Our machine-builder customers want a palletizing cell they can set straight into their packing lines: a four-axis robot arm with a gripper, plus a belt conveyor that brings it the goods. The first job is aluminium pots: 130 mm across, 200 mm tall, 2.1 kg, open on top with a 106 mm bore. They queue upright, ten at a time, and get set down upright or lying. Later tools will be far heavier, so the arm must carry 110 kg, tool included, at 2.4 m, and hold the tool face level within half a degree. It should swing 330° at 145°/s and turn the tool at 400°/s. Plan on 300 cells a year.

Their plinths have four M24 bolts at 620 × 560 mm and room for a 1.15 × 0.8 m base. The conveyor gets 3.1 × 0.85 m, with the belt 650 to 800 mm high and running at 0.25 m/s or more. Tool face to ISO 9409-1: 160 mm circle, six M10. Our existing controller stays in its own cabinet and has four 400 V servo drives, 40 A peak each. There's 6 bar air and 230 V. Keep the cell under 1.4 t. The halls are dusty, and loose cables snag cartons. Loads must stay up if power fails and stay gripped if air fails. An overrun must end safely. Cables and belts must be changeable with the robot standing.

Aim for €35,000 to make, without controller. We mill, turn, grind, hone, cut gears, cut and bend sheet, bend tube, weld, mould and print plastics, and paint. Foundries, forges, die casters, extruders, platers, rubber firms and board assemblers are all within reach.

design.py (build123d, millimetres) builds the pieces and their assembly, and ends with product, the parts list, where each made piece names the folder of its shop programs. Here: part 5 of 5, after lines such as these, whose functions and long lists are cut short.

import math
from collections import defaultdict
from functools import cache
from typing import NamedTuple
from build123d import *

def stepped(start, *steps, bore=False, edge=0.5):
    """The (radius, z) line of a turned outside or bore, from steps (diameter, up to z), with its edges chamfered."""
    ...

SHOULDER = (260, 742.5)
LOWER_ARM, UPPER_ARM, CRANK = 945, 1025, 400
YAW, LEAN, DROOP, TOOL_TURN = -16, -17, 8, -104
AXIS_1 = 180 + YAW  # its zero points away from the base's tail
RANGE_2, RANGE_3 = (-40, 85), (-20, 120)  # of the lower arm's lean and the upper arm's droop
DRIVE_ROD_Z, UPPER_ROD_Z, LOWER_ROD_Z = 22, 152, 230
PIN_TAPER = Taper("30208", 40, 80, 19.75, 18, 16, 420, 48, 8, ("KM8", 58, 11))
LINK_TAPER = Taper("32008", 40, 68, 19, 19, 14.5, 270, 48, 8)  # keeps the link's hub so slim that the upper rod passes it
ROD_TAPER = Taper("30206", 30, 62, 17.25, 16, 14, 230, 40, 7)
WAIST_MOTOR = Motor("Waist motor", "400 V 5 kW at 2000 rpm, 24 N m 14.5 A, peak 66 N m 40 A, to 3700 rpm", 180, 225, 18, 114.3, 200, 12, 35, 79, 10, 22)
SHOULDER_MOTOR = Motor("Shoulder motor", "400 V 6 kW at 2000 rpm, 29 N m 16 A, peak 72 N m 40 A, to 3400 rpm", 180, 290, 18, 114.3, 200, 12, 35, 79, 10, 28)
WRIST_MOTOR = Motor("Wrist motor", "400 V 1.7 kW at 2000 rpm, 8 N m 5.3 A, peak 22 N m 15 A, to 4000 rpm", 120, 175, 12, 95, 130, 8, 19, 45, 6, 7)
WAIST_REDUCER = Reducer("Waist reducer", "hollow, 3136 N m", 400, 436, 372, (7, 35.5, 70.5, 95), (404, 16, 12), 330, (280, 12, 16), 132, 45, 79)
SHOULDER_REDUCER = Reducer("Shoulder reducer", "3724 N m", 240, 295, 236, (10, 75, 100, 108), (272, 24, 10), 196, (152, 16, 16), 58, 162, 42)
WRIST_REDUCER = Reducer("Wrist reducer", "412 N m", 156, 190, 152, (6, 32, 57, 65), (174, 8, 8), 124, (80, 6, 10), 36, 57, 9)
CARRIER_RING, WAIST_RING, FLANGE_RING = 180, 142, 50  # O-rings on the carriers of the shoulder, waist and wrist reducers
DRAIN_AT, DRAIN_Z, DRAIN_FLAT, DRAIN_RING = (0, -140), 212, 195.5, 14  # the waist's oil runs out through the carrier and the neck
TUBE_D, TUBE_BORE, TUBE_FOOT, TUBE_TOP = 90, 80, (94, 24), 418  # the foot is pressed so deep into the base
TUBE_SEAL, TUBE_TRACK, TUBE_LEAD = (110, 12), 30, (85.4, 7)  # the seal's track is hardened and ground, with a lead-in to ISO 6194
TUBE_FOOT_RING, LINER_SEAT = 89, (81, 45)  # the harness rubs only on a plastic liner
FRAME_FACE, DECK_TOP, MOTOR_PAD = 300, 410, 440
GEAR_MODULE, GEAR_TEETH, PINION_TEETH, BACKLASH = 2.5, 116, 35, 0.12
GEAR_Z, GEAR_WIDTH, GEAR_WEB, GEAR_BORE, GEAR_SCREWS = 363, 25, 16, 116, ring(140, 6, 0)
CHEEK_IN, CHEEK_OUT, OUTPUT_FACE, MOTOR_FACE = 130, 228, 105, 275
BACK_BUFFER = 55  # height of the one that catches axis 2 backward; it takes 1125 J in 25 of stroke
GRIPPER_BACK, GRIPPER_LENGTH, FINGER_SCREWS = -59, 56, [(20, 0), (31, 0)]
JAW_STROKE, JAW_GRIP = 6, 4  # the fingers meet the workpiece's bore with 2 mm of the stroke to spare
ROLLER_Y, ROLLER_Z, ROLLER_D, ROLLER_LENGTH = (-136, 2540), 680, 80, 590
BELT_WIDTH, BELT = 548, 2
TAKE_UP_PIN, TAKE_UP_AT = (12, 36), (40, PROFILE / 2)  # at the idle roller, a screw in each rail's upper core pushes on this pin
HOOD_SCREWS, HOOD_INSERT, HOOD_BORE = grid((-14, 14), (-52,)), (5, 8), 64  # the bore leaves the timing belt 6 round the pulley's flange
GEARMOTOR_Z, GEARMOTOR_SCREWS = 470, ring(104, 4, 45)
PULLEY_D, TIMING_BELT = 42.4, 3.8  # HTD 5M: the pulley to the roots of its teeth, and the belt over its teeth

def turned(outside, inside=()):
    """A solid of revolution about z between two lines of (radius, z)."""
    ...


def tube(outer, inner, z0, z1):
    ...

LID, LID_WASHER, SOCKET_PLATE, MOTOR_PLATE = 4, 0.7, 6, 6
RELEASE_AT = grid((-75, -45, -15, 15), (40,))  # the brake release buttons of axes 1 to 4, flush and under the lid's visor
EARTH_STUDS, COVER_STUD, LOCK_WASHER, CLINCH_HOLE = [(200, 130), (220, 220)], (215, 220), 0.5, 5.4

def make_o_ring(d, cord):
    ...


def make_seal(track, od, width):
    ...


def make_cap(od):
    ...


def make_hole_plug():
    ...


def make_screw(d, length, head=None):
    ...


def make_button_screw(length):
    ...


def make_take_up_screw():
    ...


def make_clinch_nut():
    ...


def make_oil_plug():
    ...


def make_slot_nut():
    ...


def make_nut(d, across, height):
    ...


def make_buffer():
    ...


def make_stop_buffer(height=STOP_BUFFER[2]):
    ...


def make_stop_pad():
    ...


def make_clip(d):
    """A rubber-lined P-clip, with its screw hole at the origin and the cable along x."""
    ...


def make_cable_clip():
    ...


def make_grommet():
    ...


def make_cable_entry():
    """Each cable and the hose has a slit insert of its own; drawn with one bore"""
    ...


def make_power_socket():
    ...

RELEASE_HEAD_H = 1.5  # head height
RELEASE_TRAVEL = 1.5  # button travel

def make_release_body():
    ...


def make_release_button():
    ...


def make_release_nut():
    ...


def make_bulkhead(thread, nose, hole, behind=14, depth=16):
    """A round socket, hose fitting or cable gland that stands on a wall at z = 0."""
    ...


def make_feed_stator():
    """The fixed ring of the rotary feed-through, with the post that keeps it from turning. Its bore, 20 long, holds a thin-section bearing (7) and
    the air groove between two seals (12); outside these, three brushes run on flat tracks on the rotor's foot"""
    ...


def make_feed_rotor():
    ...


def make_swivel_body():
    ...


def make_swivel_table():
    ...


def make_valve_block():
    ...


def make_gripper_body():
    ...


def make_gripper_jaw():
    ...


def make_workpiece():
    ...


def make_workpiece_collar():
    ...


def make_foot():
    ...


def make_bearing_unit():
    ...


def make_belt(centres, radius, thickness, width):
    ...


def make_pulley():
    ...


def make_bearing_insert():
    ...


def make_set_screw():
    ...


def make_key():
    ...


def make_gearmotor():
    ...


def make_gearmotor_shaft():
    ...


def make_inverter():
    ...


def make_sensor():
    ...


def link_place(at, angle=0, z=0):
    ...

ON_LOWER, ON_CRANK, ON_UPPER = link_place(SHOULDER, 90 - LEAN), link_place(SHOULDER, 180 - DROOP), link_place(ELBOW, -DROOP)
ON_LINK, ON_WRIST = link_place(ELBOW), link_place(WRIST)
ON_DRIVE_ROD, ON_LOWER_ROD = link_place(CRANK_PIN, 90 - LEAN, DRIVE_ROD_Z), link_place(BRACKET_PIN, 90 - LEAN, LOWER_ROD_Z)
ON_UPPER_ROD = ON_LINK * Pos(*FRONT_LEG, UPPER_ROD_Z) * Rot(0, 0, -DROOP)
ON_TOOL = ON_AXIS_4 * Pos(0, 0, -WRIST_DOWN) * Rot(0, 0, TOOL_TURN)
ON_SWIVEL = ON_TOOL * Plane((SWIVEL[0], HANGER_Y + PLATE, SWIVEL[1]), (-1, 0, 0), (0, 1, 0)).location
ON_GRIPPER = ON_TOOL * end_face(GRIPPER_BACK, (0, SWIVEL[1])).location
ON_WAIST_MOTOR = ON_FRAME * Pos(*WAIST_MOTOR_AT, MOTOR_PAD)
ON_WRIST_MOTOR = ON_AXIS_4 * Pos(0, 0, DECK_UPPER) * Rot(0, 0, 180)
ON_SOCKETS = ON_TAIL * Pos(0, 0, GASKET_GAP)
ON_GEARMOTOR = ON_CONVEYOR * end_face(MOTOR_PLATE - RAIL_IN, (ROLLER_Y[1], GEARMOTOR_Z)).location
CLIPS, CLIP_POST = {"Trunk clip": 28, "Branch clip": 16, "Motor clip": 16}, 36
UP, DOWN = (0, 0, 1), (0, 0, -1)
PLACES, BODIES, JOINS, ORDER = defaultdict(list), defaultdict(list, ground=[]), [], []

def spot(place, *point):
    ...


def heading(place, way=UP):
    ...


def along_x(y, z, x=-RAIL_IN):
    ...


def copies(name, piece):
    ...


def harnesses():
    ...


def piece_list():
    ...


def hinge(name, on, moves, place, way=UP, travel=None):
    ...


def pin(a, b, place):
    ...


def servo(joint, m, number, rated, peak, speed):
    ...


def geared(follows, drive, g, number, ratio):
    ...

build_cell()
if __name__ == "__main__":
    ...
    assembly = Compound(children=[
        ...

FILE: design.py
        *copies("Seal 90", make_seal(TUBE_D, *TUBE_SEAL)),  # Seal 90
        *copies("Cap 80", make_cap(PIN_TAPER.od)),  # Cap 80
        *copies("Cap 68", make_cap(LINK_TAPER.od)),  # Cap 68
        *copies("Cap 62", make_cap(ROD_TAPER.od)),  # Cap 62
        *copies("Trunk clip", make_clip(CLIPS["Trunk clip"])),  # Trunk clip
        *copies("Branch clip", make_clip(CLIPS["Branch clip"])),  # Branch clip
        *copies("Motor clip", make_clip(CLIPS["Motor clip"])),  # Motor clip
        *copies("Clip post", tube(18, 8.4, 0, CLIP_POST)),  # Clip post
        *copies("Signal socket", make_bulkhead(20, 23, 19)),  # Signal socket
        *copies("User socket", make_bulkhead(16, 12, 9)),  # User socket
        *copies("Air inlet", make_bulkhead(16, 13, 6, depth=36)),  # Air inlet
        *copies("Feed-through stator", make_feed_stator()),  # Feed-through stator
        *copies("Feed-through rotor", make_feed_rotor()),  # Feed-through rotor
        *copies("Dowel", turned(stepped(0, (10, 24)))),  # Dowel
        *copies("Take-up pin", turned(stepped(0, TAKE_UP_PIN, edge=1.2))),  # Take-up pin
        *copies("Take-up screw", make_take_up_screw()),  # Take-up screw
        *copies("Release switch", make_release_body()),  # Release switch
        *copies("Release button", make_release_button()),  # Release button
        *copies("Release nut", make_release_nut()),  # Release nut
        *copies("Levelling foot", make_foot()),  # Levelling foot
        *copies("Nut M12", make_nut(12, 18, 6)),  # Nut M12
        *copies("Timing belt", make_belt(ROLLER_Z - GEARMOTOR_Z, PULLEY_D / 2, TIMING_BELT, 15)),  # Timing belt
        *copies("Belt", make_belt(ROLLER_Y[1] - ROLLER_Y[0], ROLLER_D / 2, BELT, BELT_WIDTH)),  # Belt
        *copies("Cable gland", make_bulkhead(16, 18, 7.1, 9, 31)),  # Cable gland
        *copies("Gland nut", make_nut(16, 19, 2.8)),  # Gland nut
        *copies("Part sensor", make_sensor()),  # Part sensor
        *copies("Nut M8", make_nut(8, 13, 6.8)),  # Nut M8
        *copies("Earth screw", make_screw(4, 10)),  # Earth screw
        *copies("Lock washer", tube(8, 4.3, 0, LOCK_WASHER)),  # Lock washer
        *copies("Lid washer", tube(11, 6.4, 0, LID_WASHER)),  # Lid washer
        *copies("Earth stud", tube(4, 0, 0, 12)),  # Earth stud
        *copies("Earth nut", make_nut(4, 7, 3.2)),  # Earth nut
        *copies("Hood insert", tube(HOOD_INSERT[0], 4, -HOOD_INSERT[1], 0)),  # Hood insert
        *copies("Hole plug", make_hole_plug()),  # Hole plug
        *copies("Cable entry", make_cable_entry()),  # Cable entry
        *copies("O-ring 372x3", make_o_ring(372, 3)),  # O-ring 372x3
        *copies("O-ring 142x3", make_o_ring(142, 3)),  # O-ring 142x3
        *copies("O-ring 114x2", make_o_ring(114, 2)),  # O-ring 114x2
        *copies("O-ring 180x3", make_o_ring(180, 3)),  # O-ring 180x3
        *copies("O-ring 236x3", make_o_ring(236, 3)),  # O-ring 236x3
        *copies("O-ring 152x2", make_o_ring(152, 2)),  # O-ring 152x2
        *copies("O-ring 95x2", make_o_ring(95, 2)),  # O-ring 95x2
        *copies("O-ring 89x3", make_o_ring(TUBE_FOOT_RING, 3)),  # O-ring 89x3
        *copies("O-ring 50x3", make_o_ring(FLANGE_RING, 3)),  # O-ring 50x3
        *copies("O-ring 14x3", make_o_ring(DRAIN_RING, 3)),  # O-ring 14x3
        *copies("Stop buffer", make_stop_buffer()),  # Stop buffer
        *copies("Back buffer", make_stop_buffer(BACK_BUFFER)),  # Back buffer
        *copies("Stop pad", make_stop_pad()),  # Stop pad
        *copies("Oil plug", make_oil_plug()),  # Oil plug
        *copies("Grommet", make_grommet()),  # Grommet
        *copies("Buffer", make_buffer()),  # Buffer
        *copies("Set screw", make_set_screw()),  # Set screw
        *copies("Power socket", make_power_socket()),  # Power socket
        *copies("Valve block", make_valve_block()),  # Valve block
        *copies("Swivel body", make_swivel_body()),  # Swivel body
        *copies("Swivel table", make_swivel_table()),  # Swivel table
        *copies("Gripper body", make_gripper_body()),  # Gripper body
        *copies("Gripper jaw", make_gripper_jaw()),  # Gripper jaw
        *copies("Workpiece", make_workpiece()),  # Workpiece
        *copies("Workpiece collar", make_workpiece_collar()),  # Workpiece collar
        *copies("Slot nut", make_slot_nut()),  # Slot nut
        *copies("Clinch nut", make_clinch_nut()),  # Clinch nut
        *copies("Inverter", make_inverter()),  # Inverter
        *copies("Bearing unit", make_bearing_unit()),  # Bearing unit
        *copies("Bearing insert", make_bearing_insert()),  # Bearing insert
        *copies("Key", make_key()),  # Key
        *copies("Pulley", make_pulley()),  # Pulley
        *copies("Gearmotor", make_gearmotor()),  # Gearmotor
        *copies("Gearmotor shaft", make_gearmotor_shaft()),  # Gearmotor shaft
        *copies("Cable clip", make_cable_clip()),  # Cable clip
        *copies("Button screw M8x12", make_button_screw(12)),  # Button screw M8x12
        *copies("Button screw M8x20", make_button_screw(20)),  # Button screw M8x20
        *copies("Screw M3x8", make_screw(3, 8)),  # Screw M3x8
        *copies("Screw M4x8", make_screw(4, 8)),  # Screw M4x8
        *copies("Screw M4x10", make_screw(4, 10)),  # Screw M4x10
        *copies("Screw M4x20", make_screw(4, 20)),  # Screw M4x20
        *copies("Screw M4x25", make_screw(4, 25)),  # Screw M4x25
        *copies("Screw M5x12", make_screw(5, 12)),  # Screw M5x12
        *copies("Screw M5x25", make_screw(5, 25)),  # Screw M5x25
        *copies("Screw M5x35", make_screw(5, 35)),  # Screw M5x35
        *copies("Screw M6x16", make_screw(6, 16)),  # Screw M6x16
        *copies("Screw M6x20", make_screw(6, 20)),  # Screw M6x20
        *copies("Screw M6x25", make_screw(6, 25)),  # Screw M6x25
        *copies("Screw M6x40", make_screw(6, 40)),  # Screw M6x40
        *copies("Screw M6x100", make_screw(6, 100)),  # Screw M6x100
        *copies("Screw M8x16", make_screw(8, 16)),  # Screw M8x16
        *copies("Screw M8x20", make_screw(8, 20)),  # Screw M8x20
        *copies("Screw M8x25", make_screw(8, 25)),  # Screw M8x25
        *copies("Screw M8x30", make_screw(8, 30)),  # Screw M8x30
        *copies("Screw M8x40", make_screw(8, 40)),  # Screw M8x40
        *copies("Screw M8x50", make_screw(8, 50)),  # Screw M8x50
        *copies("Screw M10x20", make_screw(10, 20)),  # Screw M10x20
        *copies("Screw M10x25", make_screw(10, 25)),  # Screw M10x25
        *copies("Screw M10x30", make_screw(10, 30)),  # Screw M10x30
        *copies("Screw M10x60", make_screw(10, 60)),  # Screw M10x60
        *copies("Screw M12x30", make_screw(12, 30)),  # Screw M12x30
        *copies("Screw M12x40", make_screw(12, 40)),  # Screw M12x40
        *copies("Screw M12x55", make_screw(12, 55)),  # Screw M12x55
        *copies("Screw M12x70", make_screw(12, 70)),  # Screw M12x70
        *copies("Screw M16x60", make_screw(16, 60)),  # Screw M16x60
        *copies("Screw M16x110", make_screw(16, 110)),  # Screw M16x110
    ])

    product = {
        "name": "Palletizing robot with belt conveyor",
        "yearly": 300,
        "pieces": piece_list(),
        "bodies": BODIES,
        "joins": JOINS,
        "joints": [
            hinge("axis 1", "ground", "frame", Pos(0, 0, FRAME_FACE), UP, [-165 - AXIS_1, 165 - AXIS_1]),
            # Axes 2 and 3 limit one another: the controller keeps the arms 25 to 155 degrees apart, and the buffers back it up
            hinge("axis 2", "frame", "lower arm", ON_LOWER, DOWN, [lean - LEAN for lean in RANGE_2]) | {"after": {"axis 3": 22 - DROOP}},
            hinge("axis 3", "frame", "crank", ON_CRANK, DOWN, [droop - DROOP for droop in RANGE_3]) | {"after": {"axis 2": 55 - LEAN}},
            hinge("elbow", "lower arm", "upper arm", ON_UPPER, DOWN),
            hinge("crank pin", "crank", "drive rod", ON_DRIVE_ROD, DOWN),
            hinge("link pivot", "lower arm", "elbow link", ON_LINK * Pos(0, 0, UPPER_ROD_Z), DOWN),
            hinge("bracket pin", "frame", "lower rod", ON_LOWER_ROD, DOWN),
            hinge("front pin", "elbow link", "upper rod", ON_UPPER_ROD, DOWN),
            hinge("wrist pivot", "upper arm", "wrist", ON_WRIST, DOWN),
            hinge("axis 4", "wrist", "tool", ON_TOOL, UP, [-300, 300]),
            hinge("swivel", "tool", "cradle", ON_SWIVEL, UP, [0, 90]),
            *[{"name": f"jaw {k + 1}", "type": "slide", "on": "cradle", "moves": f"jaw {k + 1}", "at": spot(ON_GRIPPER * Rot(0, 0, 120 * k), 25, 0, GRIPPER_LENGTH - 5),
               "axis": heading(ON_GRIPPER * Rot(0, 0, 120 * k), (1, 0, 0)), "range": [-JAW_GRIP, 0]} for k in range(3)],  # with no workpiece they go on to +2
            hinge("centre gear", "frame", "centre gear", Pos(0, 0, GEAR_Z)),
            hinge("rotor 1", "frame", "rotor 1", ON_WAIST_MOTOR),
            hinge("rotor 2", "frame", "rotor 2", link_place(SHOULDER, 0, MOTOR_FACE), DOWN),
            hinge("rotor 3", "frame", "rotor 3", link_place(SHOULDER, 0, -MOTOR_FACE), DOWN),
            hinge("rotor 4", "wrist", "rotor 4", ON_WRIST_MOTOR),
            *[{"name": f"release button {k}", "type": "slide", "on": "ground", "moves": f"release button {k}", "at": spot(ON_SOCKETS, *at, SOCKET_PLATE + RELEASE_HEAD_H),
               "axis": heading(ON_SOCKETS, DOWN), "range": [0, RELEASE_TRAVEL]} for k, at in enumerate(RELEASE_AT, 1)],
            hinge("belt drive", "ground", "belt drive", ON_GEARMOTOR),
            hinge("drive roller", "ground", "drive roller", along_x(ROLLER_Y[1], ROLLER_Z, 0)),
            hinge("idle roller", "ground", "idle roller", along_x(ROLLER_Y[0], ROLLER_Z, 0))],
        "loops": [pin("drive rod", "upper arm", ON_DRIVE_ROD * Pos(LOWER_ARM, 0, 0)), pin("lower rod", "elbow link", ON_LOWER_ROD * Pos(LOWER_ARM, 0, 0)),
                  pin("upper rod", "wrist", ON_UPPER_ROD * Pos(UPPER_ARM, 0, 0))],
        "couples": [
            geared("centre gear", "axis 1", WAIST_REDUCER, 1, -WAIST_REDUCER.ratio),
            {"follows": "rotor 1", "drive": "centre gear", "ratio": -GEAR_TEETH / PINION_TEETH, "between": ["Pinion-1", "Centre gear-1"]},
            geared("rotor 2", "axis 2", SHOULDER_REDUCER, 1, SHOULDER_REDUCER.ratio),
            geared("rotor 3", "axis 3", SHOULDER_REDUCER, 2, SHOULDER_REDUCER.ratio),
            geared("rotor 4", "axis 4", WRIST_REDUCER, 1, WRIST_REDUCER.ratio),
            {"follows": "drive roller", "drive": "belt drive", "between": ["Pulley-2", "Pulley-1"], "belt": "Timing belt-1"},
            {"follows": "idle roller", "drive": "drive roller", "between": ["Roller tube-1", "Roller tube-2"], "belt": "Belt-1"}],
        # Rated: motor torque x ratio x 0.8, within the reducer's rating; peak: 2.5 x that rating.
        # Through the three loops, weight and 110 kg ask at most 2770 N m of axis 2 and 1520 N m of axis 3.
        "drives": [
            servo("axis 1", WAIST_MOTOR, 1, 2850, 7800, 145), servo("axis 2", SHOULDER_MOTOR, 1, 3700, 9300, 110),
            servo("axis 3", SHOULDER_MOTOR, 2, 3700, 9300, 120), servo("axis 4", WRIST_MOTOR, 1, 360, 1000, 400),
            {"joint": "swivel", "by": ["Swivel body-1", "Swivel table-1"], "rated": 5, "peak": 5, "speed": 120},
            *[{"joint": f"jaw {k}", "by": ["Gripper body-1", f"Gripper jaw-{k}"], "rated": 250, "peak": 250, "speed": 100} for k in (1, 2, 3)],
            {"joint": "belt drive", "by": ["Gearmotor-1", "Gearmotor shaft-1"], "rated": 13, "peak": 20, "speed": 430}],
        "tools": [{"on": "Tool flange-1", "at": spot(ON_TOOL), "payload_kg": 110}],
        "harnesses": harnesses(),
        "order": ORDER,
        "show": [
            {"move": {"axis 1": -28.4, "axis 2": 35.2, "axis 3": -3, "swivel": 90}, "seconds": 1},
            {"move": {"axis 1": -85, "axis 2": 25, "axis 3": -10, "axis 4": 90}, "seconds": 1},
            {"move": {"axis 1": -95, "axis 2": 65, "axis 3": 41.8, "axis 4": 180, "belt drive": 318}, "seconds": 1.3},
            {"move": {f"jaw {k}": -JAW_GRIP for k in (1, 2, 3)}, "seconds": 0.3},
            {"move": {f"jaw {k}": 0 for k in (1, 2, 3)}, "seconds": 0.3},
            {"move": {"axis 1": -85, "axis 2": 25, "axis 3": -10, "axis 4": 90, "swivel": 0}, "seconds": 1.3},
            {"move": {"axis 1": 0, "axis 2": 0, "axis 3": 0, "axis 4": 0}, "seconds": 1.3}],
        "stands": False,
        "mounted": ["Base-1", *[f"Levelling foot-{k + 1}" for k in range(8)]],  # the base and the conveyor's feet are bolted down
        "spec": {"grams": 1_090_000},
    }
